We need a small inflatable boat that drives itself and collects coral spawn for the reef restoration teams. On spawning nights the eggs float in a thin slick over the reef. The teams scoop them by hand, and it's slow. The boat should skim the slick into a net, about 350 mm wide or more, and keep eggs of 0.3 mm. By day it surveys the seabed with a camera and a depth sounder and sorts the pictures on board. Figure on 40 boats a year. It's a middle-priced product: research groups buy it, but they count their money.

Afloat it can be up to 1.7 m by 1 m, and it has to work in 250 mm of water. Packed, nothing may be longer than 1.2 m. Keep it under 12 kg with battery and net. It should do about 0.75 m/s for two hours and turn on the spot between coral heads. Our chargers suit 14.4 V packs, so budget 100 W on average from one of those. Electronics to IP67, in salt water, full sun and 30 °C air, with one stop button that kills everything. Crews will haul it aboard by the bow (allow 270 N) and pick it up by any corner. Allow 100 N sideways near its lowest point for when it grounds, and 100 N from a hand pushing at the middle of the stern. The net must come off without tools, because next season some teams will fit a dosing payload instead. Leave a switched outlet for a 25 W pump.

We're a small inflatables workshop. There's no money for moulds or press tools, and two people build the lot.

The designer's answer:

## What the slick and the crew ask for

The eggs lie in the top centimetres, so the net's mouth must meet undisturbed water. The hull must float high, and everything under it must fit in 250 mm of water. The loads are:

- Bow lift: 270 N.
- One stern corner carrying the whole boat: 10 kg × 9.81 = 98 N.
- Grounding: 100 N sideways near the fin's tip.
- A hand at the stern: 100 N.
- Each propeller: 45 N, which is 1.5 times the 30 N expected at 3,000 rpm.

## A U-shaped air panel with the net between its arms

| Choice | Taken | Alternative | Why it loses |
|---|---|---|---|
| Hull | Drop-stitch panel, 120 mm, 0.7 bar | Two separate 200 mm round tubes | They need a rigid frame to join them and to carry the electronics |
| Net | In a bay, open astern; the boat collects going astern | Towed behind | Hull and propeller wash break up the slick first |
| Steering | Two fixed thrusters | One thruster and a rudder | A rudder does little at rest |
| Drive | Flooded motor, direct | Sealed motor with reducer | Adds a shaft seal and gears for torque that a direct motor can give |

While the bow is still down, a stern handle lifts about half the weight at most, since the mass lies forward: 49 N × 858 mm to the bay's front is 42 N·m. Once the boat is off the ground, it swings down below the handle. An arm 196 mm wide has a section of about 21,600 mm², and folds at p·A·h/2 = 0.07 × 21,600 × 60 = 91 N·m. That is about twice the need.

The hull is 1,495 by 868 mm. Ten kilograms on about 0.6 m² of bottom sink it by 16 mm. The fins reach 180 mm below the bottom, so the boat needs 196 mm of water.

## Holding 0.7 bar at the edge

The rail's middle arc has a radius of 109 mm, so the edge tape pulls with 0.07 × 109 = 7.6 N/mm. Its 25 mm lap under each skin sees 0.3 N/mm² of shear. Each tape is one strip with butted ends on the bay's front wall. The splices are staggered, and a strip inside backs the edge tape's. Only the valve pierces the chamber. The patches, studs and bases are bonded on.

The bow handle is sewn to a patch 200 mm wide: 270 / 200 = 1.4 N/mm of peel.

## Net, straps and spreader

A cloth skirt lines the bay and carries a 150 µm net, 70 mm deep and 430 mm wide inside its bound mouth. Six buckled straps and ten ties hold the skirt. The forward straps pass between the hull and the fins' feet, which overhang their bases with 10 mm of air, so the straps slip out astern.

A 15.875 × 1.5 mm stainless tube keeps the arms apart. A 100 N push at its middle gives 100 × 532 / 4 = 13,300 N·mm, or 60 N/mm². It lies under water, where three cords tie the net's lip to it. The slick must therefore pass over it.

## Thrusters that work both ways

The thrusters stand 610 mm apart under the arms, with their nozzles 18 mm outboard of the bay. With 10 N ahead on one side and 10 N astern on the other, they turn the boat with 6 N·m.

- **Torque.** The 76 mm propeller is estimated to need 0.24 N·m for 30 N at 3,000 rpm. A 490 rpm/V motor gives 0.0195 N·m per ampere: 0.2 N·m at its rated 10 A, and 0.27 at the 14 A limit, taken as 0.28 for sizing the parts. It therefore holds about 25 N, and 30 N only for short spells.
- **Bearings.** Two flanged PPS bushes run wet. The rotor's bell bears on the rear flange going ahead, and a collar on the front one going astern. 45 N on about 69 mm² is 0.65 N/mm².
- **Structure.** Blade sections are symmetrical fore and aft. The fin sweeps under the nozzle to guard it. At its root, 100 N × 152 mm gives about 7 N/mm². The worst of its three screws pulls about 300 N on its insert.

## A dry pod on the bow deck

Battery, computer, controllers and control board sit on an aluminium tray inside a printed pod. The 75 × 134 mm battery passes a 106 × 152 mm opening under a sloping hatch.

The pod stands 8 mm clear of the deck, so that air and wash cool its aluminium base. The estimate is 19 W / 1.3 W/K = 15 K, plus 4 K of sun: 49 °C in 30 °C air. Over 52 °C the computer drops to 5 W.

The base has no hole inside its seal. Its keyholes hook over two deck studs, and two M4 screws hold the pod's lugs. The hatch's latching button feeds the main relay's coil.

## Materials and processes at 40 a year

| Pieces | Material | Process, and what it asks |
|---|---|---|
| Skins, tapes, patches | Coated cloth, 1.2 mm | Cut flat; tapes laid round a form, open at a splice |
| Handles, straps | 25 mm webbing | Cut, sewn |
| Skirt, hem, binding, net | Cloth, fine mesh | Cut, sewn; net shaped on a form |
| Hull bases, deck studs | PVC, which bonds to the coating | Milled; turned |
| Fins, thruster bodies, propellers, camera bracket, chassis, spreader sockets | PA12 | Powder printed, no mould; threads in inserts |
| Pod shell, nose, hatch | PA12 | Powder printed, sealed, painted; shell and nose bonded |
| Shaft, bell, collar | 316 | Turned; shaft ground and welded to the bell |
| Pod base, tray | 5052-H32 | Laser-cut, countersunk |
| Camera housing, window, bezel | Acetal, acrylic, 316 | Turned; laser-cut |
| Mast; spreader | 6061; 316 tube | Turned; sawn |
| Pad, gaskets, battery foam | Foam | Cut from sheet |
| Control board | FR4 | Etched, placed |

Bought: drop-stitch cloth, valve, stators and magnet rings, bushes, battery, computer, speed controllers, radio, modem, receiver, camera module, sounder, sockets, buckles and screws.

## Leads that stay out of the propellers

Thruster leads leave the pod's sides, cross the deck, drop through the bay's front corners, run forward under the hull and turn back into the nose cones. Camera and sounder leads take the starboard corner. Four bonded clips hold them. The pump's outlet is a capped socket in the pod's rear wall.

## Building and servicing

1. Bond the hull and test it at pressure; then bond on patches, studs and bases.
2. Screw on the spreader. Build the thrusters, screw them to the fins, and the fins to their bases; then fit the camera bracket.
3. Fill the tray, screw it into the shell and close the base.
4. Slide the pod onto its studs, plug in, fit battery and hatch.
5. Hang the net.

A battery change takes six hatch screws and one plug. For packing, pod, fins, camera bracket and spreader unscrew.

## Check against the brief

| Target | Verdict |
|---|---|
| 1.7 × 1 m afloat | Met: 1,495 × 870 mm over the straps |
| Packed under 1.2 m | Met: the flat hull is about 954 mm wide, and folds across its arms, 1,050 mm from the bow and clear of the lacing eyes, to a length of about 1,100 mm |
| 250 mm of water | Met: about 196 mm |
| 12 kg | 10 kg estimated; to be weighed |
| Two hours at 100 W, 14.4 V | To be tested: 216 Wh / 100 W = 2.2 h from a new pack; one aged below 200 Wh falls short and must be replaced |
| 0.75 m/s | To be tested; the net alone may drag about 8 N (288 Pa × 0.029 m²) |
| Turning on the spot | To be tested |
| 350 mm swath, 0.3 mm eggs | Width and mesh met: 430 mm, 150 µm; the catch over the spreader is to be tested |
| IP67; salt, 30 °C and sun | To be tested; the bare 5052 base needs anodizing against its 316 screws |
| Bow lift, corner lift, grounding | To be tested: peel, arm folding and insert pull-out |
| 100 N at the stern | Tube at 60 N/mm²; its bonded bases to be tested |
| Stop button | Met: it drops the main relay, which feeds every load |
| Net off without tools | Met: six buckles, ten ties and three cords open by hand |
| 25 W outlet | Missed: the outlet's fuse and switch carry 2 A. At 10 V, with four cells empty, that is 20 W, and it falls short below 12.5 V. Both must be changed to 3 A, as its socket can carry, for 30 W |
| Survey by day | Camera, sounder and computer are aboard; sorting is to be tried on reef pictures |
| No moulds or press tools | Met: pieces are cut, sewn, machined or printed |
| Middle price, two builders | Not costed; parts and hours must be added up before release |

Weak spots that stay open: the boat trims about half a degree down by the bow, which leaves an estimated 12 mm of water over the spreader; if that stops the slick, the sockets must hold it lower. The nozzle's wide lip faces the bow, so thrust is lower on the collecting run; if 0.75 m/s is missed astern, the nozzle needs a wider aft lip. The computer has only about 3 K in hand before it slows; if it does in full sun, the pod needs a sunshade.

design.py (build123d, millimetres) builds the pieces and their assembly, and ends with product, the parts list, where each made piece names the folder of its shop programs. Its other words: bodies: what moves as one, the first standing still; joins: how the copies of a body hold; joints: a tree, each at 0 in the pose drawn; cables: drawn only; order: each copy with the way it comes from, and how far; show: about six seconds of the product at work; in_place: wound, tied or threaded where it sits; yearly: how many are made in a year; spec: the ratings, loads, sizes and flows of such a product; turn: leaves its place by turning; drives: what moves each axis; balances: it walks, flies, swims or balances. Part 1 of 3:

FILE: design.py
"""Inflatable autonomous surface vessel for reef restoration, rigged with its spawn collection net."""
import functools
import math

from build123d import *


# Hull. x runs aft from the bow's tip, port is -y.
LENGTH, BEAM, DEPTH = 1495, 868, 120
BOTTOM = 180  # over the fins' tips
MIDDLE, DECK = BOTTOM + DEPTH / 2, BOTTOM + DEPTH
BAY_X, BAY_W = 582, 476
R_SIDE, R_NOSE, R_TIP, R_BAY = 920, 90, 45, 18
RAIL, R_EDGE, R_BULGE = 32, 24, 109  # the rail bulges so far beyond the flat deck, in three arcs
BULGE = math.degrees(math.atan2(DEPTH / 2 - R_EDGE, R_BULGE - RAIL))  # half of the middle arc
ARM_Y, ARM_W = (BEAM + BAY_W) / 4, (BEAM - BAY_W) / 2
SKIN, CLOTH, BAND_H = 1.2, 1, 76  # heavy-duty coated cloth for the hull, lighter for the net
LAP = 25  # of the edge tape under each skin: 0.3 N/mm2 of shear at 0.7 bar
SPLICE_GAP, SPLICE_W = 0.4, 60  # each tape is one strip, whose ends butt on the bay's front wall
BAND_SPLICE_Y, SHOULDER_SPLICE_Y = 90, 160  # staggered
SPLICE_LEGS = [0.65, (BULGE, R_BULGE - 8), 1.3, (90 - BULGE, R_EDGE - 3 * SKIN), LAP - 0.2]
WEAVE, THREAD_D, THREAD_PITCH = 0.5, 0.8, 48  # drop threads stand 4 apart
VALVE_X, VALVE_D, VALVE_HOLE = 96, 72, 38  # Halkey-Roberts bayonet valve
VALVE_RING_D = 74
PAD_T, PAD_INSET, PAD_FRONT, PAD_END, PAD_Y = 2, 34, 517, 1404, 132
WEBBING = 25
HANDLE_T, HANDLE_SLOPE = 1.5, 65
HANDLE_LEGS = [22, (-HANDLE_SLOPE, 18), 8, (HANDLE_SLOPE, 3), 13]
BOW_HANDLE_LEGS, BOW_HANDLE_SWEEP, BOW_HANDLE_R = [*HANDLE_LEGS[:-1], 20], 23, 30  # its loop lies forward, a finger's depth clear of the pod
BOW_HANDLE_X, STERN_HANDLE_X = 128, 1440  # of the loop's middle
PATCH_X, PATCH_L, PATCH_W = 1434, 128, 56  # the whole boat on one stern handle: 0.9 N/mm of peel
BOW_PATCH_X, BOW_PATCH_L, BOW_PATCH_W = 159, 200, 96  # 270 N give 1.4 N/mm
EYE_X, EYE_PITCH, EYES, EYE_ANGLE = 603, 196, 5, 42
EYE_PATCH_LEGS, EYE_PATCH_L = [0.7, (-13, R_EDGE)], 16

# Net and its straps
STRAP_X, STRAP_PITCH, STRAPS, STRAP_T = 624, 392, 3, 1
BUCKLE_W, BUCKLE_H, BUCKLE_L, BUCKLE_SOCKET = 31, 8, 49, 31  # side-release buckle for 25 mm webbing
BUCKLE_SLOT, BUCKLE_BAR, BUCKLE_WALL, BUCKLE_MOUTH = 3.5, 3.2, 1.4, 6
STRAP_LEGS = [ARM_W / 2 - RAIL - 0.2, (90 - BULGE, R_EDGE), 1.1, (2 * BULGE, R_BULGE), 1.1, (90 - BULGE, R_EDGE), 43.7, (-90, 1), 3.6, (-100, 1), 26]
SKIRT_GAP, SKIRT_R, SKIRT_END, SKIRT_TOP, SKIRT_H = 1.25, 47, 1414, 283, 83
SKIRT_X, SKIRT_Y = BAY_X + SKIRT_GAP, BAY_W / 2 - SKIRT_GAP  # its outer face
SKIRT_LEGS = [SKIRT_Y - SKIRT_R - CLOTH, (90, SKIRT_R), SKIRT_END - SKIRT_X - SKIRT_R - CLOTH]
EYELET_X, EYELET_PITCH, EYELET_DROP, EYELET_PUNCH = 641, 190, 10, 5.4
HEM_W, HEM_Z = 26, SKIRT_TOP - SKIRT_H - CLOTH
NET_T, NET_INSET, NET_DEPTH, NET_R = 0.5, 20, 70, 40
NET_Y, NET_SEAM = SKIRT_Y - NET_INSET, 5
BINDING_W = 40
BINDING_LEGS = [NET_Y - NET_R, (90, NET_R - NET_T - CLOTH), NET_DEPTH - NET_R - 2]
SPREADER_X, SPREADER_Z, SPREADER_L, SPREADER_D, SPREADER_WALL = 1442, 166, 532, 15.875, 1.5  # 12 mm of water carry the spawn over it
SPREADER_GRIP, SPREADER_BOSS_D = 30, 22

# Bonded bases and fins
BASE_H, BASE_FLANGE, FOOT_T = 10, 3.5, 8
KEY_L, KEY_W, KEY_H, KEY_PLAY = 60, 10, 3, 0.3
# A seat on a base: front, back, width, the rim of its flange, the key's middle, the screws
FIN_SEAT = (-23, 164, 46, 8, 45, [(-12, 0), (125, -14.5), (125, 14.5)])  # it ends ahead of the forward strap, and takes the fin one way only
CAMERA_SEAT = (-128, 96, 40, 8, 0, [(-117, 0), (85, 0)])
SPREADER_SEAT = (-57, 57, 30, 5, 0, [(-44, 0), (44, 0)])  # 100 N on the spreader give 0.15 N/mm2 in the bond
FIN_X, FIN_Y = 435, 305  # the root's leading edge
FIN_FOOT_END, FIN_WEB_T = 238, 12  # the foot overhangs its base, so that the strap slips out astern
FIN_ROWS = [(7, 0, 144, 14), (30, 6, 142, 14), (55, 17, 141, 14), (80, 33, 141, 13), (105, 56, 150, 12), (125, 84, 174, 11), (145, 126, 232, 9), (160, 178, 268, 7), (170, 236, 276, 4)]  # depth, leading edge, trailing edge, thickness
FOOT_Z = BOTTOM - BASE_H
THRUSTER_X, AXIS_Z = FIN_X + 172, 96
THRUSTER_LEAD_D, SENSOR_LEAD_D = 5.5, 4
CLIP_PAD, CLIP_T, THRUSTER_CLIP, SENSOR_CLIPS = 24, 2, (530, 250, 150), [(505, 135, 222), (525, 100, 225)]  # x, y, heading: they keep the leads out of the propellers

# Thruster: z runs aft from the stator base's front face
HUB_D, HUB_WALL = 40, 2.5
NOSE_L, NOSE_SCREW_Y, NOSE_SEAT = 28, 14.5, 7
BASE_L, WEB_FROM, WEB_T = 14, 5, 3.5
TUBE_D, TUBE_L, TUBE_ROOT_D = 10.5, 30, 14
LEAD_X, LEAD_HOLE = 12, 7
ARMS, ARM_FOOT_W, ARM_FOOT_R, ARM_FOOT_Z, ARM_SCREW_Z = 4, 9, (39, 44), (9.5, 21), 15
NOZZLE_Z, NOZZLE_D, NOZZLE_AFT_D, THROAT_D = (8, 54), 97, 93, 78
MOUNT_R, MOUNT_Z, MOUNT_PITCH = 50, 36, 19  # thruster pad: four M3 on a 19 mm square
TAIL_Z, STRUT_Z, STRUT_T = (41.2, 74), (44, 53), 2.4
SHAFT_D, SHAFT_RUN_D, SHAFT_SEAT_D, SHAFT_Z = 5, 4.9, 4.98, (-8, 37)
SHAFT_GROOVE_D, SHAFT_GROOVE_W = 4.2, 3.2
BUSH_D, BUSH_L, BUSH_FLANGE_D, BUSH_FLANGE_T, END_FLOAT = 7, 5, 11, 1, 0.2  # the float is set at the collar
BUSH_SEAT_D = 6.97  # the bushes are of PPS, which does not swell: pressed in and wet, 0.07 of their 0.1 play is left
COLLAR_D, COLLAR_L = 12, 6
COLLAR_Z = -BUSH_FLANGE_T - END_FLOAT - COLLAR_L
STATOR_D, STATOR_BORE, STATOR_Z, STACK_Z, SLOTS, TOOTH_W = 28, 11, (15, 29.5), (17, 27.5), 12, 2.4
PILOT_RIBS, PILOT_RIB_D = 6, 1.2  # they centre the stator on its tube, and leave room for the glue
ROTOR_D, ROTOR_BORE, AIR_GAP, POLES, ROTOR_FROM = 35, 31.8, 0.4, 14, 15.5
BELL_Z, BELL_L, BELL_SPIGOT_L, BELL_SPIGOT_D, BELL_SCREW_R = TUBE_L + BUSH_FLANGE_T + END_FLOAT, 6, 2.5, ROTOR_BORE - 0.1, 10
PROP_D, PROP_PITCH, PROP_Z, PROP_FROM, PROP_END_T, BLADES = 76, 76, 31.5, 15, 3, 3
BLADE_ROWS = [(15, 22, 3.4), (23, 29, 3), (31, 33, 2.4), (39, 24, 2)]  # radius, chord, thickness

# Pod: x from its own middle, z from the deck
POD_X, POD_WALL, POD_BOTTOM = 300, 4, 8  # it stands clear of the deck: wind and wash cool its base
POD_PLAN = [(-144, 38), (-100, 103), (-23, 129), (147, 110)]
POD_SEAM, POD_LIP_L, POD_LIP_T, POD_LIP_PLAY = POD_PLAN[2][0], 4, 2, 0.6  # printed in two, bonded and painted over
POD_LEAN = [14, 9, 3, 0, 0]  # how far each wall has drawn in at the bottom, from the front wall aft
POD_SHOULDER, POD_NOSE_Z, POD_RIDGE, POD_SLOPE = 61, 80, (18, 92, 92), 22
POD_BASE_T, POD_BASE_INSET = 4.76, 4.6  # stiff enough to lift the boat by
POD_FLOOR = POD_BOTTOM + POD_BASE_T
FLANGE_T, FLANGE_W, POD_SCREW_INSET = 6.5, 19.5, 9.5
GASKET_T, GASKET_W, GROOVE_H, GROOVE_W, POD_GASKET_INSET = 3, 3.5, 2, 4.6, 15.6  # self-adhesive closed-cell foam, squeezed by a third
SEAL_Y, SEAL_STEP_X, SEAL_R = 70, -33, 12  # in the nose the seal runs inboard of the keyholes
HATCH_L, HATCH_W, HATCH_R, HATCH_T, HATCH_SINK = 134, 180, 50, 7, 3
HATCH_RIM, HATCH_GASKET_INSET = 14, 11.2
HATCH_HOLE, HATCH_SINK_D = 3.6, 6.5  # for M3: ISO 273 coarse and DIN 974
HATCH_SCREWS = [(-61, -38), (-61, 38), (0, -84), (0, 84), (61, -38), (61, 38)]
HATCH_X = (POD_RIDGE[0] + POD_PLAN[-1][0]) / 2
HATCH_Z = POD_RIDGE[2] - (HATCH_X - POD_RIDGE[0]) * math.tan(math.radians(POD_SLOPE))
GRIP_X, GRIP_L, GRIP_W, GRIP_H = 36, 76, 14, 4
LIP_X, LIP_L, LIP_W, LIP_H = 50, 110, 10, 6  # the raised lip behind the grip
BUTTON_AT, BUTTON_D, BUTTON_L = (-36, -32), 12, 17
MAST_X, MAST_Z, MAST_D, MAST_L, MAST_BOSS_D = 43, 104, 15, 76, 24
MAST_FOOT_D, MAST_FOOT_T, MAST_THREAD, MAST_SPIGOT, MAST_BORE = 19, 3, 12, 10, 6.8
MAST_RELIEF_D, MAST_RELIEF_W, MAST_TAP, MAST_TAP_L, MAST_BAND_Z = 9.8, 2.5, 8, 12, 40
MODEM_RING_CORD, MODEM_SEAT_D, MODEM_SEAT_H = 1.5, 11.6, 1.2
MAST_NUT_AF, MAST_NUT_T, MAST_GRIP = 15, 4, 4.5
MODEM_D, MODEM_L, WHIP_L = 18, 32, 139
MODEM_GLAND_X, MODEM_GLAND_D = -24, 6
SIDE_SOCKET_X, SIDE_SOCKET_Z, SIDE_SOCKET_D = 85, 31, 17
REAR_SOCKET_YS, REAR_SOCKET_Z, REAR_SOCKET_D = (-24, 0, 24), 27, 10  # pump, sounder, camera: M8 sockets
PUMP_POLES, SOUNDER_POLES, CAMERA_POLES = 3, 5, 4  # no plug enters another's socket
SOCKET_FLAT, SOCKET_BACK = 0.6, 12  # a socket goes in from inside, a flat keeps it from turning, and its nut is outside
VENT_X, VENT_Z, VENT_D = -10, 38, 6
LUG_X, LUG_Y, LUG_D, LUG_TOP, LUG_GRIP = 159, 55, 18, 34, 6.5
STUD_D, STUD_FLANGE, STUD_SHOULDER_D, STUD_NECK_D, STUD_NECK_TOP, STUD_HEAD_D, STUD_H, STUD_HOLE_L = 50, 2.5, 26, 12, 13, 20, 16, 7
STUD_X, STUD_Y, STUD_SLIDE = -62, 86, 16
KEYHOLE_SCREWS = [(-83, 77), (-29, 85)]  # close to the seal, ahead of each keyhole and behind it

# Inside the pod. All but the battery and the satellite receiver hangs on the tray, which is screwed to the shell: the base has no hole inside its seal.
TRAY_T, TRAY_GAP, TRAY_INSET, EAR_D, EAR_H = 3.04, 1.6, 20.5, 9, 8
TRAY_Z = POD_FLOOR + TRAY_GAP
TRAY_TOP = TRAY_Z + TRAY_T
TRAY_SCREWS = [(x, side * y) for x, y in ((-76, 58), (-36, 58), (64, 91)) for side in (-1, 1)]
BATTERY_X, BATTERY = 37, (75, 134, 46)
BATTERY_LIFT, BATTERY_SLIDE = 10.5, 44  # over its fence, aft, and up through the hatch
FENCE_T, FENCE_H, FENCE_FRONT_H, APRON_X, APRON_T = 2.5, 8, 30, 99, 1.2
CHASSIS_SCREWS = [(BATTERY_X + i * 22, j * 73) for i in (-1, 1) for j in (-1, 1)]
FOAM_X, FOAM_Y, FOAM, FOAM_SQUEEZE = 56, 52, (28, 20, 3), 1  # the hatch holds the battery down
FOAM_TOP = TRAY_TOP + BATTERY[2] + FOAM[2] - FOAM_SQUEEZE
BATTERY_LINK_AT, PHASE_LINK_AT = (89, -8), (96, 56)  # plugs under the hatch
BATTERY_LINK, PHASE_LINK, LINK_PLUG_L, LINK_NOSE = (16, 16, 8.2), (12, 13.3, 5.3), 8, 6  # XT60 and MR30
STANDOFF_D, STANDOFF_L, LONG_STANDOFF_L = 4.2, 6, 20
PILLAR_M = 3  # both threads, major diameter
PILLAR_PITCH = 0.5  # thread pitch
PILLAR_L = 25  # length of the hexagon, the height that it gives
PILLAR_STUD = 6  # stud length
PILLAR_AF = 5.5  # width across flats
PILLAR_DEPTH = 6  # female thread depth
BOARD_X, BOARD_Z = -48, TRAY_Z + STANDOFF_L + PILLAR_L  # 9 mm free under its pins, and the 30 A path along its aft edge
BOARD, BOARD_HOLES = (100, 84, 1.6), (92, 76)
BOARD_PLUGS = {"J1": (-43, -18), "J2": (42, -21), "J3": (42, -9), "J4": (45, 10), "J5": (45, 24), "J6": (-6, -35), "J7": (29, 2.5), "J8": (-6, 37), "J9": (-29, 37), "J10": (15, 37), "J11": (32, 37)}
COMPUTER_X, COMPUTER_Z = -56, TRAY_Z + LONG_STANDOFF_L  # face down, with its processor's heat spreader on the tray
COMPUTER, COMPUTER_HOLES, PROCESSOR, HEAT_SPREADER, USB_PITCH = (100, 80, 1.6), (86, 58), (70, 45, 6), (58, 40, 8.5), 15
# 19 W at cruise leave by the base (0.8 W/K in a light breeze) and the shell (0.5 W/K): 49 C inside, in 30 C air and full sun
TRAY_PAD, COMPUTER_PAD = (56, 44, 2), (58, 40, 3)  # soft pads, squeezed by a fifth
ESC_AT, ESC = (25, 88), (41, 18, 8)
RADIO_X, RADIO = 112, (22, 44, 9)
# The compass lies in the tip of the nose, 150 from the battery's middle and 80 from the board's 30 A path: about 3 uT at cruise, which U4 takes off by the shunt's reading
GNSS_X, GNSS_Z, GNSS, GNSS_SCREW_X, GNSS_SCREW_Y, GNSS_EAR_T = -111, 72.5, (40, 40, 11), -102, 26, 2.5

# Camera and sounder
BRACKET_X, SHELF_W, SHELF_DROP, SHELF_T = 385, 40, 40, 6
SKID_BACK, SKID_ROWS = -75, [(1, 32, 14), (60, 27, 14), (104, 20, 13), (110, 16, 10), (112, 10, 6)]  # depth, chord, thickness: ashore the boat stands on it
CAMERA_X, SOUNDER_X = -35, 45
CAN_D, CAN_L, CAN_BORE, CAN_DEPTH = 75, 42, 50, 32
CAN_SCREW_Y, CAN_TAP_L, GLAND_THREAD = 31, 12, 12
RING_BORE, RING_CORD, RING_GROOVE_W, RING_GROOVE_H = 54, 2, 2.7, 1.6
WINDOW_T, BEZEL_T, BEZEL_BORE, BEZEL_SCREWS, BEZEL_R, BEZEL_TAP_L = 4, 1.9, 52, 6, 33.5, 8
MODULE_PITCH, MODULE_POST, MODULE_TAP_L = 26, 5, 6.2

CLEARANCE = {2.5: 2.9, 3: 3.4, 4: 4.5, 5: 5.5}
SINK_D = 6.72  # for a countersunk M3
UP, DOWN = (Align.CENTER, Align.CENTER, Align.MIN), (Align.CENTER, Align.CENTER, Align.MAX)
SIDES = (-1, 1)


def polar(r, angle, centre=(0, 0)):
    return centre[0] + r * math.cos(math.radians(angle)), centre[1] + r * math.sin(math.radians(angle))


def corners(pitch, centre=(0, 0)):
    return [(centre[0] + i * pitch[0] / 2, centre[1] + j * pitch[1] / 2) for i in SIDES for j in SIDES]


def strip_walk(legs, thick):
    """Along a strip from its middle: for each run or bend, the start, middle and end of its centre line, with the heading there."""
    at, heading, walk = (0, thick / 2), 0, []
    for leg in legs:
        if isinstance(leg, tuple):
            turn, r, way = leg[0], leg[1] + thick / 2, math.copysign(90, leg[0])
            centre = polar(r, heading + way, at)
            walk.append([(polar(r, heading - way + f * turn, centre), heading + f * turn) for f in (0, 0.5, 1)])
        else:
            walk.append([(polar(f * leg, heading, at), heading) for f in (0, 0.5, 1)])
        at, heading = walk[-1][-1]
    return walk


def bent_strip(legs, thick, width):
    """A strip that is symmetric about x = 0, where its underside lies on z = 0. legs: runs and (angle, inside radius), from the middle outward."""
    walk = strip_walk(legs, thick)
    with BuildPart() as strip:
        with BuildSketch(Plane.XZ):
            with BuildLine():
                for leg, spots in zip(legs, walk):
                    for side in SIDES:
                        a, b, c = (polar(side * thick / 2, heading + 90, at) for at, heading in spots)
                        ThreePointArc(a, b, c) if isinstance(leg, tuple) else Line(a, c)
                for at, heading in (walk[0][0], walk[-1][-1]):
                    Line(polar(thick / 2, heading + 90, at), polar(thick / 2, heading - 90, at))
            make_face()
        extrude(amount=width / 2, both=True)
        mirror(about=Plane.YZ)
    return strip.part


def foil(chord, thick, edge=1.0):
    """A streamlined section along x, with both edges rounded."""
    with BuildSketch() as section:
        with BuildLine():
            for side in SIDES:
                ThreePointArc((edge - chord / 2, side * edge), (0, side * thick / 2), (chord / 2 - edge, side * edge))
                ThreePointArc((side * (chord / 2 - edge), edge), (side * chord / 2, 0), (side * (chord / 2 - edge), -edge))
        make_face()
    return section.sketch


# ---------------------------------------------------------------- hull

def hull_plan(inset):
    """The U-shaped outline, so far inside the rail's widest line."""
    shoulder = R_NOSE + math.sqrt((R_SIDE - R_NOSE) ** 2 - (R_SIDE - BEAM / 2) ** 2)
    cheek = polar(R_NOSE - inset, 180 - math.degrees(math.atan2(R_SIDE - BEAM / 2, shoulder - R_NOSE)), (R_NOSE, 0))
    outer, inner, stern, front, tip = BEAM / 2 - inset, BAY_W / 2 + inset, LENGTH - inset, BAY_X - inset, max(R_TIP, inset + 3)
    with BuildSketch() as plan:
        with BuildLine():
            RadiusArc((inset, 0), cheek, R_NOSE - inset)
            RadiusArc(cheek, (shoulder, outer), R_SIDE - inset)
            Line((shoulder, outer), (LENGTH - tip, outer))
            RadiusArc((LENGTH - tip, outer), (stern, BEAM / 2 - tip), tip - inset)
            Line((stern, BEAM / 2 - tip), (stern, BAY_W / 2 + tip))
            RadiusArc((stern, BAY_W / 2 + tip), (LENGTH - tip, inner), tip - inset)
            Line((LENGTH - tip, inner), (BAY_X + R_BAY, inner))
            RadiusArc((BAY_X + R_BAY, inner), (front, BAY_W / 2 - R_BAY), -(R_BAY + inset))
            Line((front, BAY_W / 2 - R_BAY), (front, 0))
            mirror(about=Plane.XZ)
        make_face()
    return plan.sketch


def rail_section(inset, reach):
    """The rail at the bow's tip, so far inside its outer face, filled up to x = reach."""
    knee, top = polar(R_BULGE - inset, 180 - BULGE, (R_BULGE, 0)), DEPTH / 2 - inset
    with BuildSketch() as section:
        with BuildLine():
            ThreePointArc((knee[0], -knee[1]), (inset, 0), knee)
            for side in SIDES:
                RadiusArc((knee[0], side * knee[1]), (RAIL, side * top), side * (R_EDGE - inset))
            Polyline((RAIL, top), (reach, top), (reach, -top), (RAIL, -top))
        make_face()
    return section.sketch


def splice(y):
    """The gap between the two ends of a tape."""
    with BuildPart() as gap:
        with Locations((BAY_X, y)):
            Box(3 * (RAIL + LAP), SPLICE_GAP, 2 * DEPTH)
    return gap.part


def make_edge_tape():
    """Closes the air chamber all round, and laps under both skins."""
    with BuildPart() as tape:
        with BuildSketch(Plane.XZ):
            add(rail_section(SKIN, RAIL + 4))
            add(rail_section(2 * SKIN, RAIL + 5), mode=Mode.SUBTRACT)
        sweep(path=hull_plan(0).wire())
        with BuildSketch(Plane.XY.offset(SKIN - DEPTH / 2), Plane.XY.offset(DEPTH / 2 - 2 * SKIN)):
            add(hull_plan(RAIL + 2))
            add(hull_plan(RAIL + LAP), mode=Mode.SUBTRACT)
        extrude(amount=SKIN, dir=(0, 0, 1))
        add(splice(0), mode=Mode.SUBTRACT)
    return tape.part


def make_splice_strip():
    """Laps both ends of the edge tape from inside"""
    return bent_strip(SPLICE_LEGS, SKIN, SPLICE_W)


def make_rail_band():
    with BuildPart() as band:
        with BuildSketch(Plane.XZ):
            add(rail_section(0, RAIL + 4))
            add(rail_section(SKIN, RAIL + 5), mode=Mode.SUBTRACT)
            Rectangle(2 * RAIL, BAND_H, mode=Mode.INTERSECT)
        sweep(path=hull_plan(0).wire())
        add(splice(BAND_SPLICE_Y), mode=Mode.SUBTRACT)
    return band.part


def make_shoulder_tape():
    """The second ply between the rail band and a skin, whose edge it butts against."""
    with BuildPart() as tape:
        with BuildSketch(Plane.XZ):
            add(rail_section(0, RAIL + 4))
            add(rail_section(SKIN, RAIL + 5), mode=Mode.SUBTRACT)
            with Locations((0, BAND_H / 2)):
                Rectangle(2 * RAIL, DEPTH, align=(Align.CENTER, Align.MIN), mode=Mode.INTERSECT)
        sweep(path=hull_plan(0).wire())
        add(splice(SHOULDER_SPLICE_Y), mode=Mode.SUBTRACT)
    return tape.part


def make_bottom_skin():
    with BuildPart() as skin:
        extrude(hull_plan(RAIL), amount=SKIN, dir=(0, 0, 1))
    return skin.part


def make_deck_skin():
    with BuildPart() as skin:
        extrude(hull_plan(RAIL), amount=SKIN, dir=(0, 0, 1))
        with Locations((VALVE_X, 0)):
            Hole(VALVE_HOLE / 2)
    return skin.part


def make_drop_stitch_core():
    """Two woven faces and the threads that hold them apart"""
    high, inside = DEPTH - 2 * SKIN, hull_plan(RAIL + LAP + 2).face()
    grid = [(THREAD_PITCH * i, THREAD_PITCH * j) for i in range(4, LENGTH // THREAD_PITCH) for j in range(-8, 9)]
    with BuildPart() as core:
        with BuildSketch(Plane.XY, Plane.XY.offset(high - WEAVE)):
            add(hull_plan(RAIL + LAP + 1))
            with Locations((VALVE_X, 0)):
                Circle(VALVE_RING_D / 2 + 6, mode=Mode.SUBTRACT)
        extrude(amount=WEAVE, dir=(0, 0, 1))
        with BuildSketch(Plane.XY.offset(WEAVE / 2)):
            with Locations(*[spot for spot in grid if inside.is_inside(spot)]):
                Rectangle(THREAD_D, THREAD_D)
        extrude(amount=high - WEAVE)
    return core.part


def make_valve_ring():
    with BuildPart() as ring:
        Cylinder(VALVE_RING_D / 2, SKIN, align=UP)
        Hole(VALVE_HOLE / 2)
    return ring.part


def make_valve():
    """Dished flange, threaded barrel and the spring pin in its throat."""
    with BuildPart() as valve:
        with BuildSketch(Plane.XZ):
            Polygon((0, -26), (18, -26), (18, 0), (VALVE_D / 2, 0), (VALVE_D / 2, 1.5), (VALVE_D / 2 - 4, 4), (VALVE_D / 2 - 8, 4), (17, 1), (13, 1), (13, -20), (2, -20), (2, -12), (4.5, -12), (4.5, -8), (0, -8), align=None)
        revolve(axis=Axis.Z)
        with BuildSketch(Plane.XY.offset(-6.1)):  # bayonet for the cap
            Circle(15)
            Circle(12, mode=Mode.SUBTRACT)
        extrude(amount=2.1, mode=Mode.SUBTRACT)
        with Locations((0, 0, -5)), PolarLocations(13, 2, start_angle=90):
            Box(4, 7, 10, align=UP, mode=Mode.SUBTRACT)
    return valve.part


def make_valve_nut():
    """The slotted basket that clamps the skin from inside"""
    with BuildPart() as nut:
        Cylinder(30, 4, align=DOWN)
        Cylinder(22, 34, align=DOWN)
        Cylinder(18, 31, align=DOWN, mode=Mode.SUBTRACT)
        with Locations((0, 0, -29)), PolarLocations(20, 6):
            Box(10, 10, 4, mode=Mode.SUBTRACT)
    return nut.part


def make_valve_cap():
    with BuildPart() as cap:
        Cylinder(13, 7, align=DOWN)
        with Locations((0, 0, -5)):
            Box(28.6, 6, 2, align=DOWN)
        Cylinder(16.5, 2, align=UP)
        Box(5, 28, 6, align=UP)
        fillet(cap.edges().group_by(Axis.Z)[-1], 1.5)
    return cap.part


def make_deck_pad():
    """Runs along both arms, across the bay's front, and over the starboard half of the bow deck."""
    with BuildPart() as pad:
        with BuildSketch() as outline:
            add(hull_plan(PAD_INSET))
            Rectangle(PAD_END, BEAM, align=(Align.MIN, Align.CENTER), mode=Mode.INTERSECT)
            with Locations((0, PAD_Y)):
                Rectangle(PAD_FRONT, BEAM, align=(Align.MIN, Align.MAX), mode=Mode.SUBTRACT)
            fillet(outline.vertices().group_by(Axis.X)[-1], 15)
            fillet(outline.vertices().filter_by_position(Axis.X, PAD_FRONT - 1, PAD_FRONT + 1).sort_by(Axis.Y)[0], 30)
            fillet([outline.vertices().sort_by(Axis.X)[0], outline.vertices().sort_by_distance((PAD_FRONT, PAD_Y, 0))[0]], 3)
        extrude(amount=PAD_T, dir=(0, 0, 1))
    return pad.part


def make_handle():
    return bent_strip(HANDLE_LEGS, HANDLE_T, WEBBING)


def bow_handle_edge(x, side):
    """The bow handle's forward (1) or aft (-1) edge, so far from its middle."""
    sweep_back = math.radians(BOW_HANDLE_SWEEP)
    return side * WEBBING / 2 / math.cos(sweep_back) - abs(x) * math.tan(sweep_back)


def make_bow_handle():
    """Straight webbing, drawn and cut as it lies, swept toward the bow"""
    with BuildPart() as handle:
        add(bent_strip(BOW_HANDLE_LEGS, HANDLE_T, BOW_PATCH_W))
        with BuildSketch() as plan:
            Polygon(*[(side * x, bow_handle_edge(x, side)) for side in SIDES for x in (BOW_PATCH_L / 2, 0, -BOW_PATCH_L / 2)], align=None)
            fillet(plan.vertices().filter_by_position(Axis.X, -1, 1), BOW_HANDLE_R)
        extrude(amount=WEBBING, both=True, mode=Mode.INTERSECT)
    return handle.part


def make_handle_patch():
    with BuildPart() as patch:
        with BuildSketch():
            RectangleRounded(PATCH_L, PATCH_W, R_TIP - RAIL)
        extrude(amount=SKIN)
    return patch.part


def make_bow_patch():
    """Cut away round the valve."""
    with BuildPart() as patch:
        with BuildSketch():
            RectangleRounded(BOW_PATCH_W, BOW_PATCH_L, 40)
            with Locations((VALVE_X - BOW_PATCH_X, 0)):
                Circle(VALVE_D / 2 + 2, mode=Mode.SUBTRACT)
        extrude(amount=SKIN)
    return patch.part


def make_eye_patch():
    return bent_strip(EYE_PATCH_LEGS, SKIN, EYE_PATCH_L)


def make_lacing_eye():
    with BuildPart() as eye:
        with BuildSketch():
            RectangleRounded(14, 4, 1.5)
        extrude(amount=1)
        with Locations(Location((0, 0, 2.5), (90, 0, 0))):
            Torus(4, 1)
        split(bisect_by=Plane.XY)
    return eye.part


def make_deck_stud():
    """Bonded to the deck: the front pair hooks into the pod's base, the aft pair takes its screws."""
    with BuildPart() as stud:
        Cylinder(STUD_D / 2, STUD_FLANGE, align=UP)
        Cylinder(STUD_SHOULDER_D / 2, POD_BOTTOM, align=UP)
        Cylinder(STUD_NECK_D / 2, STUD_NECK_TOP, align=UP)
        with Locations((0, 0, STUD_NECK_TOP)):
            Cylinder(STUD_HEAD_D / 2, STUD_H - STUD_NECK_TOP, align=UP)
        chamfer(stud.edges().group_by(Axis.Z)[-1], 0.5)
        with Locations((0, 0, STUD_H)):
            Hole(2.5, STUD_HOLE_L)
    return stud.part


def make_cable_clip(d):
    """The lead lies along x and snaps in from above."""
    with BuildPart() as clip:
        with BuildSketch():
            RectangleRounded(CLIP_PAD, CLIP_PAD, 4)
        extrude(amount=CLIP_T)
        with BuildSketch(Plane.YZ):
            with Locations((0, CLIP_T + d / 2)):
                Circle(d / 2 + 1.6)
                Circle(d / 2 - 0.1, mode=Mode.SUBTRACT)
                Rectangle(0.7 * d, d, align=(Align.CENTER, Align.MIN), mode=Mode.SUBTRACT)
        extrude(amount=5, both=True)
    return clip.part


def hull_base(seat):
    """Bonded under the hull by z = 0, with a keyway and M5 inserts."""
    front, back, width, rim, key_x, screws = seat
    with BuildPart() as base:
        for margin, high in ((rim, BASE_FLANGE), (0, BASE_H)):
            with BuildSketch():
                with Locations(((front + back) / 2, 0)):
                    SlotOverall(back - front + 2 * margin, width + 2 * margin)
            extrude(amount=high)
        with BuildSketch(Plane.XY.offset(BASE_H)):
            with Locations((key_x, 0)):
                SlotOverall(KEY_L, KEY_W)
        extrude(amount=-KEY_H, mode=Mode.SUBTRACT)
        with Locations(*screws):
            Hole(3)
    return base.part


def make_fin_base():
    return hull_base(FIN_SEAT)


def make_camera_base():
    return hull_base(CAMERA_SEAT)


def make_spreader_base():
    return hull_base(SPREADER_SEAT)


def foot(seat, start=None, end=None):
    """Lies under a hull base by z = 0, located by its key, with countersunk M5 screws; it may start before its seat or end after it."""
    front, back, width, _, key_x, screws = seat
    start, end = start or front, end or back
    with BuildPart() as plate:
        with BuildSketch():
            with Locations(((start + end) / 2, 0)):
                SlotOverall(end - start, width)
        extrude(amount=-FOOT_T)
        fillet(plate.edges().group_by(Axis.Z)[0], 2.5)
        with BuildSketch():
            with Locations((key_x, 0)):
                SlotOverall(KEY_L - 2 * KEY_PLAY, KEY_W - 2 * KEY_PLAY)
        extrude(amount=KEY_H - 0.5)
        chamfer(plate.edges().group_by(Axis.Z)[-1], 0.6)
        with Locations(*[Location((x, y, -FOOT_T), (180, 0, 0)) for x, y in screws]):
            CounterSinkHole(CLEARANCE[5] / 2, 5.6, counter_sink_angle=90)
    return plate.part


def make_fin():
    """Sweeps back under the thruster to guard it; the thruster hangs from a pylon, which a web ties to the fin's root."""
    pylon_x, pylon_h = THRUSTER_X - FIN_X + MOUNT_Z, FOOT_Z - AXIS_Z - MOUNT_R
    with BuildPart() as fin:
        loft([Pos((front + back) / 2, 0, -depth) * foil(back - front, thick) for depth, front, back, thick in FIN_ROWS])
        add(foot(FIN_SEAT, end=FIN_FOOT_END))
        with BuildSketch(Plane.XY.offset(-1)):
            with Locations((pylon_x, 0)):
                SlotOverall(48, 32)
                Rectangle(pylon_x - FIN_ROWS[0][2] / 2, FIN_WEB_T, align=(Align.MAX, Align.CENTER))
        extrude(amount=1 - pylon_h)
        with Locations(*corners((MOUNT_PITCH, MOUNT_PITCH), (pylon_x, 0))):
            CounterBoreHole(CLEARANCE[3] / 2, 3.1, pylon_h - 11, depth=pylon_h)
    return fin.part


# ---------------------------------------------------------------- thruster

def make_stator_base():
    """Carries the stator and both bushes on its tube, and the nozzle on four swept arms."""
    with BuildPart() as arm:
        loft([Plane((r, 0, z), x_dir=(0, 0, 1), z_dir=(1, 0, 0)) * foil(chord, 5, 0.7) for r, z, chord in ((HUB_D / 2 - 1.5, BASE_L / 2, BASE_L - 1), (ARM_FOOT_R[0] + 0.5, sum(ARM_FOOT_Z) / 2, 9))])
        with Locations((sum(ARM_FOOT_R) / 2, 0, ARM_FOOT_Z[0])):
            Box(ARM_FOOT_R[1] - ARM_FOOT_R[0], ARM_FOOT_W, ARM_FOOT_Z[1] - ARM_FOOT_Z[0], align=UP)
        chamfer(arm.edges().group_by(Axis.Z)[-1], 0.5)
        with Locations(Location((ARM_FOOT_R[1], 0, ARM_SCREW_Z), (0, 90, 0))):
            Hole(2, 4.6)
    with BuildPart() as base:
        Cylinder(HUB_D / 2, BASE_L, align=UP)
        with PolarLocations(0, ARMS):
            add(arm.part)
        Cylinder(HUB_D / 2 - HUB_WALL, BASE_L, align=UP, mode=Mode.SUBTRACT)
        with Locations((0, 0, WEB_FROM)):
            Cylinder(HUB_D / 2 - 1, WEB_T, align=UP)
        Cylinder(TUBE_ROOT_D / 2, STATOR_Z[0], align=UP)
        Cylinder(TUBE_D / 2, TUBE_L, align=UP)
        with PolarLocations((STATOR_BORE - PILOT_RIB_D) / 2, PILOT_RIBS):
            Cylinder(PILOT_RIB_D / 2, STACK_Z[1], align=UP)
        with Locations(*[(0, side * NOSE_SCREW_Y) for side in SIDES]):
            Cylinder(4, WEB_FROM + WEB_T, align=UP)
            Cylinder(2, 7, align=UP, mode=Mode.SUBTRACT)
        Hole(BUSH_SEAT_D / 2)
        with Locations((LEAD_X, 0)):
            Cylinder(LEAD_HOLE / 2, BASE_L, align=UP, mode=Mode.SUBTRACT)
    return base.part


def make_grommet():
    """Grips the lead where it passes the stator base's web."""
    r = LEAD_HOLE / 2
    return turned((2.7, -1.5), (r + 1, -1.5), (r + 1, 0), (r, 0), (r, WEB_T), (r + 1, WEB_T), (r + 1, WEB_T + 1.5), (2.7, WEB_T + 1.5))


def make_nose_cone():
    with BuildPart() as cone:
        with BuildSketch(Plane.XZ):
            with BuildLine():
                Spline((HUB_D / 2, 0), (14.5, -17), (0, -NOSE_L), tangents=((0, -1), (-1, -0.3)))
                Polyline((0, -NOSE_L), (0, 0), (HUB_D / 2, 0))
            make_face()
        revolve(axis=Axis.Z)
        with BuildSketch():  # a lip that centres it in the stator base
            Circle(HUB_D / 2 - HUB_WALL - 0.3)
            Circle(HUB_D / 2 - HUB_WALL - 2, mode=Mode.SUBTRACT)
            Rectangle(HUB_D, 20, mode=Mode.INTERSECT)
            with Locations((LEAD_X + 4, 0)):
                Rectangle(12, LEAD_HOLE + 1, mode=Mode.SUBTRACT)
        extrude(amount=2)
        Cylinder(COLLAR_D / 2 + 2, 10, align=DOWN, mode=Mode.SUBTRACT)
        with BuildSketch():  # the lead's way out
            with Locations((LEAD_X + 3, 0)):
                SlotOverall(20, LEAD_HOLE)
        extrude(amount=-NOSE_L, mode=Mode.SUBTRACT)
        with Locations(*[Location((0, side * NOSE_SCREW_Y, -NOSE_L), (180, 0, 0)) for side in SIDES]):
            CounterBoreHole(CLEARANCE[3] / 2, 3.1, NOSE_L - NOSE_SEAT, depth=NOSE_L)
    return cone.part


def make_nozzle():
    """The duct, with its mounting pad, and the tail cone on four struts."""
    (front, back), throat, outer, aft = NOZZLE_Z, THROAT_D / 2, NOZZLE_D / 2, NOZZLE_AFT_D / 2
    with BuildPart() as nozzle:
        with BuildSketch(Plane.XZ) as section:
            with BuildLine():
                ThreePointArc((outer - 3, front), (throat + 1.8, front + 5), (throat, front + 13))
                Line((throat, front + 13), (throat, back - 12))
                TangentArc((throat, back - 12), (aft - 3, back), tangent=(0, 1))
                Polyline((aft - 3, back), (aft, back), (aft, front + 21), (outer, front + 13), (outer, front), (outer - 3, front))
            make_face()
            fillet([section.vertices().sort_by_distance(corner)[0] for corner in ((outer, front, 0), (aft, back, 0))], 2)
            with BuildLine():
                Spline((HUB_D / 2, TAIL_Z[0]), (14, TAIL_Z[1] - 13), (0, TAIL_Z[1]), tangents=((0, 1), (-1, 0.5)))
                Polyline((0, TAIL_Z[1]), (0, TAIL_Z[1] - 8), (11, TAIL_Z[1] - 15), (HUB_D / 2 - HUB_WALL, TAIL_Z[0] + 4), (HUB_D / 2 - HUB_WALL, TAIL_Z[0]), (HUB_D / 2, TAIL_Z[0]))
            make_face()
        revolve(axis=Axis.Z)
        with BuildSketch(Plane.XY.offset(STRUT_Z[0])):
            with PolarLocations(30.8, ARMS, start_angle=45):
                Rectangle(27, STRUT_T)
        extrude(amount=STRUT_Z[1] - STRUT_Z[0])
        with BuildSketch(Plane.YZ.offset(MOUNT_R)):
            with Locations((0, MOUNT_Z)):
                RectangleRounded(MOUNT_PITCH + 10, MOUNT_PITCH + 10, 5)
        extrude(amount=-7)
        with Locations(*[Location((MOUNT_R, y, z), (0, 90, 0)) for y, z in corners((MOUNT_PITCH, MOUNT_PITCH), (0, MOUNT_Z))]):
            Hole(2, 7)
        with PolarLocations(0, ARMS):  # slots for the arms' feet
            with Locations((ARM_FOOT_R[1] + 0.2, 0, ARM_FOOT_Z[1])):
                Box(8, ARM_FOOT_W + 0.6, 20, align=(Align.MAX, Align.CENTER, Align.MAX), mode=Mode.SUBTRACT)
            with Locations(Location((outer - 0.5, 0, ARM_SCREW_Z), (0, 90, 0))):
                CounterSinkHole(CLEARANCE[3] / 2, SINK_D / 2, depth=6, counter_sink_angle=90)
    return nozzle.part


def make_right_propeller():
    """Its hub slips over the rotor and is screwed to the bell."""
    seat = BELL_Z + BELL_L
    with BuildPart() as blade:
        loft([Plane((r, 0, PROP_Z), x_dir=(0, 2 * math.pi * r, PROP_PITCH), z_dir=(1, 0, 0)) * foil(chord, thick, 0.6) for r, chord, thick in BLADE_ROWS])
        Cylinder(PROP_D / 2, 4 * PROP_Z, mode=Mode.INTERSECT)
    with BuildPart() as propeller:
        with Locations((0, 0, PROP_FROM)):
            Cylinder(HUB_D / 2, seat + PROP_END_T - PROP_FROM, align=UP)
        with PolarLocations(0, BLADES, start_angle=60):
            add(blade.part)
        Cylinder(ROTOR_D / 2 + 0.3, seat, align=UP, mode=Mode.SUBTRACT)
        chamfer(propeller.edges().group_by(Axis.Z)[0].sort_by(SortBy.RADIUS)[0], 0.5)
        with Locations(*[(side * BELL_SCREW_R, 0, seat + PROP_END_T) for side in SIDES]):
            CounterSinkHole(CLEARANCE[3] / 2, SINK_D / 2, counter_sink_angle=90)
    return propeller.part


def make_left_propeller():
    return mirror(make_right_propeller(), about=Plane.XZ)


def make_shaft():
    """Laser-welded into the bell, below the propeller's seat; the collar's set screw bears in its groove."""
    with BuildPart() as shaft:
        with Locations((0, 0, SHAFT_Z[0])):
            Cylinder(SHAFT_RUN_D / 2, BELL_Z - SHAFT_Z[0], align=UP)
        with Locations((0, 0, BELL_Z)):
            Cylinder(SHAFT_SEAT_D / 2, SHAFT_Z[1] - BELL_Z, align=UP)
        chamfer(shaft.edges().group_by(Axis.Z)[0] + shaft.edges().group_by(Axis.Z)[-1], 0.4)
        with BuildSketch(Plane.XY.offset(COLLAR_Z + COLLAR_L / 2)):
            Circle(SHAFT_D)
            Circle(SHAFT_GROOVE_D / 2, mode=Mode.SUBTRACT)
        extrude(amount=SHAFT_GROOVE_W / 2, both=True, mode=Mode.SUBTRACT)
    return shaft.part


def make_shaft_collar():
    with BuildPart() as collar:
        Cylinder(COLLAR_D / 2, COLLAR_L, align=UP)
        chamfer(collar.edges().filter_by(GeomType.CIRCLE), 0.3)
        Hole(SHAFT_D / 2)
        with Locations(Location((COLLAR_D / 2, 0, COLLAR_L / 2), (0, 90, 0))):
            Hole(1.5, COLLAR_D / 2)
    return collar.part


def make_rotor_bell():
    with BuildPart() as bell:
        Cylinder(BELL_SPIGOT_D / 2, BELL_SPIGOT_L, align=UP)
        with Locations((0, 0, BELL_SPIGOT_L)):
            Cylinder(ROTOR_D / 2, BELL_L - BELL_SPIGOT_L, align=UP)
        Hole(SHAFT_D / 2)
        chamfer(bell.edges().group_by(Axis.Z)[0] + bell.edges().group_by(Axis.Z)[-1].sort_by(SortBy.RADIUS)[-1:], 0.4)
        with PolarLocations(BELL_SCREW_R, 2):
            Hole(1.5)
    return bell.part


def make_stator_core():
    with BuildPart() as core:
        with BuildSketch(Plane.XY.offset(STACK_Z[0])):
            Circle(STATOR_D / 2)
            Circle(STATOR_D / 2 - 1, mode=Mode.SUBTRACT)
            with PolarLocations(STATOR_D / 2, SLOTS, start_angle=180 / SLOTS):
                Rectangle(4, 1.4, mode=Mode.SUBTRACT)
            with PolarLocations(10, SLOTS):
                Rectangle(6.6, TOOTH_W)
            Circle(TUBE_ROOT_D / 2)
        extrude(amount=STACK_Z[1] - STACK_Z[0])
        with Locations((0, 0, STATOR_Z[0])):
            Cylinder(TUBE_ROOT_D / 2, STATOR_Z[1] - STATOR_Z[0], align=UP)
        Hole(STATOR_BORE / 2)
    return core.part


def make_stator_winding():
    """The three phases, potted in one ring."""
    with BuildPart() as winding:
        with BuildSketch(Plane.XY.offset(STATOR_Z[0])):
            Circle(STATOR_D / 2 - 1.1)
            Circle(TUBE_ROOT_D / 2, mode=Mode.SUBTRACT)
        extrude(amount=STATOR_Z[1] - STATOR_Z[0])
        fillet(winding.edges().filter_by(GeomType.CIRCLE).group_by(SortBy.RADIUS)[-1], 1.5)
        add(make_stator_core(), mode=Mode.SUBTRACT)
    return winding.part


def make_magnet_ring():
    with BuildPart() as ring:
        with BuildSketch(Plane.XY.offset(STACK_Z[0] - 0.5)):
            with PolarLocations(ROTOR_BORE / 2 - 1, POLES):
                Rectangle(3, 5.4)
            Circle(STATOR_D / 2 + AIR_GAP, mode=Mode.SUBTRACT)
        extrude(amount=STACK_Z[1] - STACK_Z[0] + 1)
        with BuildSketch(Plane.XY.offset(ROTOR_FROM)):
            Circle(ROTOR_D / 2)
            Circle(ROTOR_BORE / 2, mode=Mode.SUBTRACT)
        extrude(amount=BELL_Z + BELL_SPIGOT_L - ROTOR_FROM)
    return ring.part


def make_bush():
    with BuildPart() as bush:
        Cylinder(BUSH_D / 2, BUSH_L - BUSH_FLANGE_T, align=DOWN)
        chamfer(bush.edges().group_by(Axis.Z)[0], 0.3)
        Cylinder(BUSH_FLANGE_D / 2, BUSH_FLANGE_T, align=UP)
        Hole(SHAFT_D / 2)
        chamfer(bush.edges().group_by(Axis.Z)[-1].sort_by(SortBy.RADIUS)[0], 0.3)
    return bush.part


# ---------------------------------------------------------------- pod

def pod_facets():
    """The planes of the starboard half: top, rear slope, five walls, the bevels between them, and the chin."""
    def roof(x, y):
        return Vector(x, y, POD_NOSE_Z + (POD_RIDGE[2] - POD_NOSE_Z) * (x - POD_PLAN[0][0]) / (POD_RIDGE[0] - POD_PLAN[0][0]))

    def through(a, b, c):
        normal = (b - a).cross(c - a).normalized()
        return Plane(a, z_dir=normal if normal.dot(a - Vector(0, 0, POD_SHOULDER / 2)) > 0 else -normal)

    ring = [Vector(x, y, POD_SHOULDER) for x, y in [(POD_PLAN[0][0], -POD_PLAN[0][1]), *POD_PLAN, (POD_PLAN[-1][0], -POD_PLAN[-1][1])]]
    peaks = [roof((a.X + b.X) / 2, (a.Y + b.Y) / 2) for a, b in zip(ring[:3], ring[1:])]
    ridge = Vector(POD_RIDGE)
    tail = Vector(*POD_PLAN[-1], ridge.Z - (POD_PLAN[-1][0] - ridge.X) * math.tan(math.radians(POD_SLOPE)))
    facets = [through(peaks[0], peaks[1], ridge), hatch_plane(), through(peaks[0], peaks[1], ring[1]), through(peaks[1], peaks[2], ring[2]), through(peaks[2], ridge, tail)]
    for a, b, lean in zip(ring, ring[1:], POD_LEAN):
        wall = through(a, b, a - Vector(0, 0, 1))
        facets += [wall, through(a, b, Vector(a.X, a.Y, POD_BOTTOM) - wall.z_dir * lean)] if lean else [wall]
    return facets


def hatch_plane():
    return Plane(Location((HATCH_X, 0, HATCH_Z), (0, POD_SLOPE, 0)))


@functools.cache
def pod_block(inset):
    """The faceted body, so far inside its outer faces."""
    with BuildPart() as block:
        with Locations((0, 0, POD_BOTTOM - inset)):
            Box(400, 200, 120, align=(Align.CENTER, Align.MIN, Align.MIN))
        for facet in pod_facets():
            split(bisect_by=facet.offset(-inset), keep=Keep.BOTTOM)
        mirror(about=Plane.XZ)
    return block.part


def pod_walls(inset):
    """The starboard half of the pod's bottom outline, so far inside it: each side's normal and its distance from the middle."""
    ring = [Vector(x, y) for x, y in [(POD_PLAN[0][0], -POD_PLAN[0][1]), *POD_PLAN, (POD_PLAN[-1][0], -POD_PLAN[-1][1])]]
    normals = [Vector(a.Y - b.Y, b.X - a.X).normalized() for a, b in zip(ring, ring[1:])]
    return [(n, n.dot(a) - lean - inset) for n, a, lean in zip(normals, ring, POD_LEAN)]


def wall_corners(walls):
    half = [((c * m.Y - d * n.Y) / (n.X * m.Y - n.Y * m.X), (d * n.X - c * m.X) / (n.X * m.Y - n.Y * m.X)) for (n, c), (m, d) in zip(walls, walls[1:])]
    return [(x, -y) for x, y in half] + half[::-1]


def pod_outline(inset, radius=0):
    with BuildSketch() as outline:
        Polygon(*wall_corners(pod_walls(inset)), align=None)
        if radius:
            fillet(outline.vertices(), radius)
    return outline.sketch


def dry_floor(inset):
    """The outline that the seal follows, so far inside the pod's own; it steps in past the keyholes."""
    walls, slant = pod_walls(POD_GASKET_INSET), Vector(-1, 1).normalized()
    walls[2:3] = [(Vector(0, 1), SEAL_Y), (slant, slant.dot(Vector(SEAL_STEP_X, SEAL_Y)))]
    with BuildSketch() as outline:
        Polygon(*wall_corners(walls), align=None)
        fillet(outline.vertices(), SEAL_R)
        offset(amount=POD_GASKET_INSET - inset)
    return outline.sketch


def pod_seal(width):
    with BuildSketch() as seal:
        add(dry_floor(POD_GASKET_INSET - width / 2))
        add(dry_floor(POD_GASKET_INSET + width / 2), mode=Mode.SUBTRACT)
    return seal.sketch


def pod_screws():
    """At the end corners, behind the seam, at the thirds of the three long sides, and by the keyholes."""
    ring = [Vector(*corner) for corner in wall_corners(pod_walls(POD_SCREW_INSET))]
    spots = [ring[k] for k in (0, 3, 4, 7)] + [a + (b - a) * k / 3 for a, b in zip(ring[2:5], ring[3:6]) for k in (1, 2)]
    spots += [ring[seam] + (ring[aft] - ring[seam]).normalized() * 12 for seam, aft in ((2, 3), (5, 4))]
    return sorted([(spot.X, spot.Y) for spot in spots] + [(x, side * y) for x, y in KEYHOLE_SCREWS for side in SIDES])


def hatch_outline(inset):
    with BuildSketch() as outline:
        RectangleRounded(HATCH_L - 2 * inset, HATCH_W - 2 * inset, HATCH_R - inset)
    return outline.sketch


def hatch_seal(width):
    with BuildSketch() as seal:
        add(hatch_outline(HATCH_GASKET_INSET - width / 2))
        add(hatch_outline(HATCH_GASKET_INSET + width / 2), mode=Mode.SUBTRACT)
    return seal.sketch


def on_side_wall(side, x, z):
    """A place on the pod's long wall, with z pointing outward."""
    (x0, y0), (x1, y1) = POD_PLAN[-2:]
    return Plane((x, side * (y0 + (y1 - y0) * (x - x0) / (x1 - x0)), z), x_dir=(x1 - x0, side * (y1 - y0), 0), z_dir=(y0 - y1, side * (x1 - x0), 0)).location


def on_rear_wall(y):
    return Plane((POD_PLAN[-1][0], y, REAR_SOCKET_Z), x_dir=(0, 1, 0), z_dir=(1, 0, 0)).location


def flatted(d):
    """The section of a socket's barrel, or of its hole."""
    with BuildSketch() as section:
        Circle(d / 2)
        with Locations((d / 2 - SOCKET_FLAT, 0)):
            Rectangle(d, d, align=(Align.MIN, Align.CENTER), mode=Mode.SUBTRACT)
    return section.sketch


def keyhole_spots():
    return [(STUD_X + STUD_SLIDE / 2, side * STUD_Y) for side in SIDES]

@functools.cache
def pod_shell():
    with BuildPart() as pads:  # the base's flange, the tray's ears, the hatch's rim and the receiver's bosses
        with BuildSketch(Plane.XY.offset(POD_FLOOR)):
            add(pod_outline(-10))
            add(dry_floor(FLANGE_W), mode=Mode.SUBTRACT)
        extrude(amount=FLANGE_T)
        with BuildSketch(Plane.XY.offset(TRAY_TOP)):
            for x, y in TRAY_SCREWS:
                SlotCenterPoint((x, 1.5 * y), (x, y), EAR_D)
        extrude(amount=EAR_H, dir=(0, 0, 1))
        extrude(hatch_plane() * hatch_outline(-1), amount=-FLANGE_T)
        with Locations(*[(GNSS_SCREW_X, side * GNSS_SCREW_Y, GNSS_Z) for side in SIDES]):
            Cylinder(4.5, 10, align=UP)
    with BuildPart() as room:
        add(pod_block(POD_WALL))
        add(pads.part, mode=Mode.SUBTRACT)
    with BuildPart() as shell:
        add(pod_block(0))
        add(room.part, mode=Mode.SUBTRACT)
        extrude(hatch_plane() * hatch_outline(HATCH_RIM), amount=-FLANGE_T - 1, mode=Mode.SUBTRACT)
        extrude(Plane.XY.offset(POD_FLOOR) * pod_seal(GROOVE_W), amount=GROOVE_H, mode=Mode.SUBTRACT)
        with BuildSketch(Plane.XY.offset(POD_FLOOR)):  # blind pockets for the studs' heads, outside the seal
            with Locations(*keyhole_spots()):
                SlotCenterToCenter(STUD_SLIDE, STUD_HEAD_D + 3)
        extrude(amount=STUD_H + 0.6 - POD_FLOOR, mode=Mode.SUBTRACT)
        with BuildSketch(Plane.XY.offset(STUD_H)):  # two lugs hold it down
            with Locations(*[(LUG_X, side * LUG_Y) for side in SIDES]):
                Circle(LUG_D / 2)
                Rectangle(LUG_X - POD_PLAN[-1][0] + 1, LUG_D, align=(Align.MAX, Align.CENTER))
        extrude(amount=LUG_TOP - STUD_H)
        with Locations(*[(LUG_X, side * LUG_Y, LUG_TOP) for side in SIDES]):
            CounterBoreHole(CLEARANCE[4] / 2, 4, LUG_TOP - STUD_H - LUG_GRIP, depth=LUG_TOP)
        with Locations(*[(x, y, POD_FLOOR) for x, y in pod_screws()], *[(GNSS_SCREW_X, side * GNSS_SCREW_Y, GNSS_Z) for side in SIDES]):
            Cylinder(2, 5, align=UP, mode=Mode.SUBTRACT)
        with Locations(*[(x, y, TRAY_TOP) for x, y in TRAY_SCREWS]):
            Cylinder(2, 6, align=UP, mode=Mode.SUBTRACT)
        with Locations(*[hatch_plane().location * Pos(*spot) for spot in HATCH_SCREWS]):
            Cylinder(2, 5, align=DOWN, mode=Mode.SUBTRACT)
        for side in SIDES:
            extrude(on_side_wall(side, SIDE_SOCKET_X, SIDE_SOCKET_Z) * flatted(SIDE_SOCKET_D + 0.4), amount=POD_WALL + 1, both=True, mode=Mode.SUBTRACT)
        for y in REAR_SOCKET_YS:
            extrude(on_rear_wall(y) * flatted(REAR_SOCKET_D + 0.4), amount=POD_WALL + 1, both=True, mode=Mode.SUBTRACT)
        with Locations(on_side_wall(-1, VENT_X, VENT_Z)):
            Hole(VENT_D / 2 + 0.2, POD_WALL + 1)
    return shell.part


def make_pod_shell():
    with BuildPart() as shell:
        add(pod_shell())
        split(bisect_by=Plane.YZ.offset(POD_SEAM))
    return shell.part


def make_pod_nose():
    """Its lip slips into the shell, where it is bonded."""
    seam = Plane.YZ.offset(POD_SEAM)
    outside, inside = (section(pod_block(POD_WALL + POD_LIP_PLAY + t), seam) for t in (0, POD_LIP_T))
    with BuildPart() as nose:
        with BuildPart():
            add(pod_block(POD_WALL / 2))
            split(bisect_by=seam, keep=Keep.BOTTOM)
            split(bisect_by=seam.offset(-POD_LIP_L))
        extrude(outside, amount=POD_LIP_L, both=True)
        extrude(inside, amount=2 * POD_LIP_L, both=True, mode=Mode.SUBTRACT)
        split(bisect_by=Plane.XY.offset(POD_FLOOR + FLANGE_T + 1))
        with BuildPart():
            add(pod_shell())
            split(bisect_by=seam, keep=Keep.BOTTOM)
    return nose.part


def make_pod_base():
    """Two keyholes, outside the seal, hook over the deck studs"""
    with BuildPart() as base:
        with BuildSketch():
            add(pod_outline(POD_BASE_INSET, 3))
            with Locations(*keyhole_spots()):
                SlotCenterToCenter(STUD_SLIDE, STUD_NECK_D + 0.6, mode=Mode.SUBTRACT)
                with Locations((STUD_SLIDE / 2, 0)):
                    Circle(STUD_HEAD_D / 2 + 0.5, mode=Mode.SUBTRACT)
        extrude(amount=POD_BASE_T, dir=(0, 0, 1))
        with Locations(*[Location((x, y, 0), (180, 0, 0)) for x, y in pod_screws()]):
            CounterSinkHole(CLEARANCE[3] / 2, SINK_D / 2, counter_sink_angle=90)
    return base.part


def link_places():
    """The battery's plug and the two motors' plugs, each with its size: x points from the socket to the plug."""
    z = TRAY_TOP + APRON_T
    return [(Pos(*BATTERY_LINK_AT, z) * Rot(0, 0, 90), BATTERY_LINK), *[(Pos(PHASE_LINK_AT[0], side * PHASE_LINK_AT[1], z) * Rot(0, 0, -side * 90), PHASE_LINK) for side in SIDES]]


def make_pod_chassis():
    """Screwed to the tray: it fences the battery, and its apron holds three sockets"""
    length, width, wall = BATTERY[0] + 1, BATTERY[1] + 1, 2 * FENCE_T
    with BuildPart() as chassis:
        with Locations((BATTERY_X, 0, TRAY_TOP)):
            Box(APRON_X - BATTERY_X, width + wall, APRON_T, align=(Align.MIN, Align.CENTER, Align.MIN))
        with BuildSketch(Plane.XY.offset(TRAY_TOP)):
            with Locations((BATTERY_X, 0)):
                RectangleRounded(length + wall, width + wall, 7)
            with Locations(*CHASSIS_SCREWS):
                Circle(EAR_D / 2)
        extrude(amount=FENCE_H)
        with Locations((BATTERY_X - length / 2, 0, TRAY_TOP)):  # shields the boards
            Box(FENCE_T, width - 20, FENCE_FRONT_H, align=(Align.MAX, Align.CENTER, Align.MIN))
        with BuildSketch(Plane.XY.offset(TRAY_TOP)):
            with Locations((BATTERY_X, 0)):
                RectangleRounded(length, width, 4.5)
        extrude(amount=FENCE_H, mode=Mode.SUBTRACT)
        for place, (long, wide, _) in link_places():
            with Locations(place * Pos(-long / 2, 0, -APRON_T)):
                Box(long, wide + 4, APRON_T + 4, align=UP)
            with Locations(place * Pos(-long / 2, 0)):
                Box(long, wide + 0.4, 4, align=UP, mode=Mode.SUBTRACT)
        with Locations(*[(x, y, TRAY_TOP) for x, y in CHASSIS_SCREWS]):
            Cylinder(2, 6, align=UP, mode=Mode.SUBTRACT)
    return chassis.part


def make_link_socket(size):
    """With its insulating sheath."""
    with BuildPart() as socket:
        Box(*size, align=(Align.MAX, Align.CENTER, Align.MIN))
        with Locations((-LINK_NOSE / 2, 0, size[2] / 2)):
            Box(LINK_NOSE, size[1] - 2, size[2] - 2, mode=Mode.SUBTRACT)
    return socket.part


def make_link_plug(size):
    with BuildPart() as plug:
        Box(LINK_PLUG_L, *size[1:], align=(Align.MIN, Align.CENTER, Align.MIN))
        with Locations((-LINK_NOSE / 2, 0, size[2] / 2)):
            Box(LINK_NOSE, size[1] - 2, size[2] - 2)
    return plug.part


def make_pod_gasket():
    with BuildPart() as gasket:
        extrude(pod_seal(GASKET_W), amount=GASKET_T)
    return gasket.part


def on_hatch(x, z):
    """An upright place on the pod's centre line, in the hatch's own coordinates."""
    return hatch_plane().location.inverse() * Pos(x, 0, z)


def make_hatch():
    with BuildPart() as hatch:
        extrude(hatch_outline(0), amount=HATCH_T)
        fillet(hatch.edges().group_by(Axis.Z)[-1], 2.5)
        with Locations(on_hatch(MAST_X, MAST_Z)):
            Cylinder(MAST_BOSS_D / 2, 20, align=DOWN)
        split(bisect_by=Plane.XY)
        with BuildSketch(Plane.XY.offset(HATCH_T)):
            with Locations((LIP_X, 0)):
                SlotOverall(LIP_L, LIP_W, rotation=90)
        lip = extrude(amount=LIP_H)
        fillet(lip.edges().group_by(Axis.Z)[-1], 3)
        with BuildPart():  # two posts bear on the battery
            with Locations(*[on_hatch(FOAM_X, FOAM_TOP) * Pos(0, side * FOAM_Y) for side in SIDES]):
                Box(*FOAM[:2], 20, align=UP)
            split(bisect_by=Plane.XY, keep=Keep.BOTTOM)
        with Locations(on_hatch(MAST_X, MAST_Z)):
            CounterBoreHole(MAST_THREAD / 2 + 0.2, MAST_THREAD / 2 + 2.7, RING_GROOVE_H, depth=MAST_SPIGOT)
        with BuildSketch(Plane(on_hatch(MAST_X, MAST_Z - MAST_GRIP))):  # keeps the mast's nut from turning
            RegularPolygon(MAST_NUT_AF / 2 + 0.25, 6, major_radius=False, rotation=30)
        extrude(amount=-40, mode=Mode.SUBTRACT)
        with Locations((MODEM_GLAND_X, 0)):
            Hole(MODEM_GLAND_D / 2 + 0.25)
        with BuildSketch(Plane.XY.offset(HATCH_T)):  # finger grip
            with Locations((GRIP_X, 0)):
                SlotOverall(GRIP_L, GRIP_W, rotation=90)
        extrude(amount=-GRIP_H, mode=Mode.SUBTRACT)
        extrude(hatch_seal(GROOVE_W), amount=GROOVE_H, mode=Mode.SUBTRACT)
        with Locations(*[(*spot, HATCH_T) for spot in HATCH_SCREWS]):
            CounterBoreHole(HATCH_HOLE / 2, HATCH_SINK_D / 2, HATCH_SINK)
        with Locations(BUTTON_AT):
            Hole(BUTTON_D / 2 + 0.2)
    return hatch.part


def make_hatch_gasket():
    with BuildPart() as gasket:
        extrude(hatch_seal(GASKET_W), amount=GASKET_T)
    return gasket.part
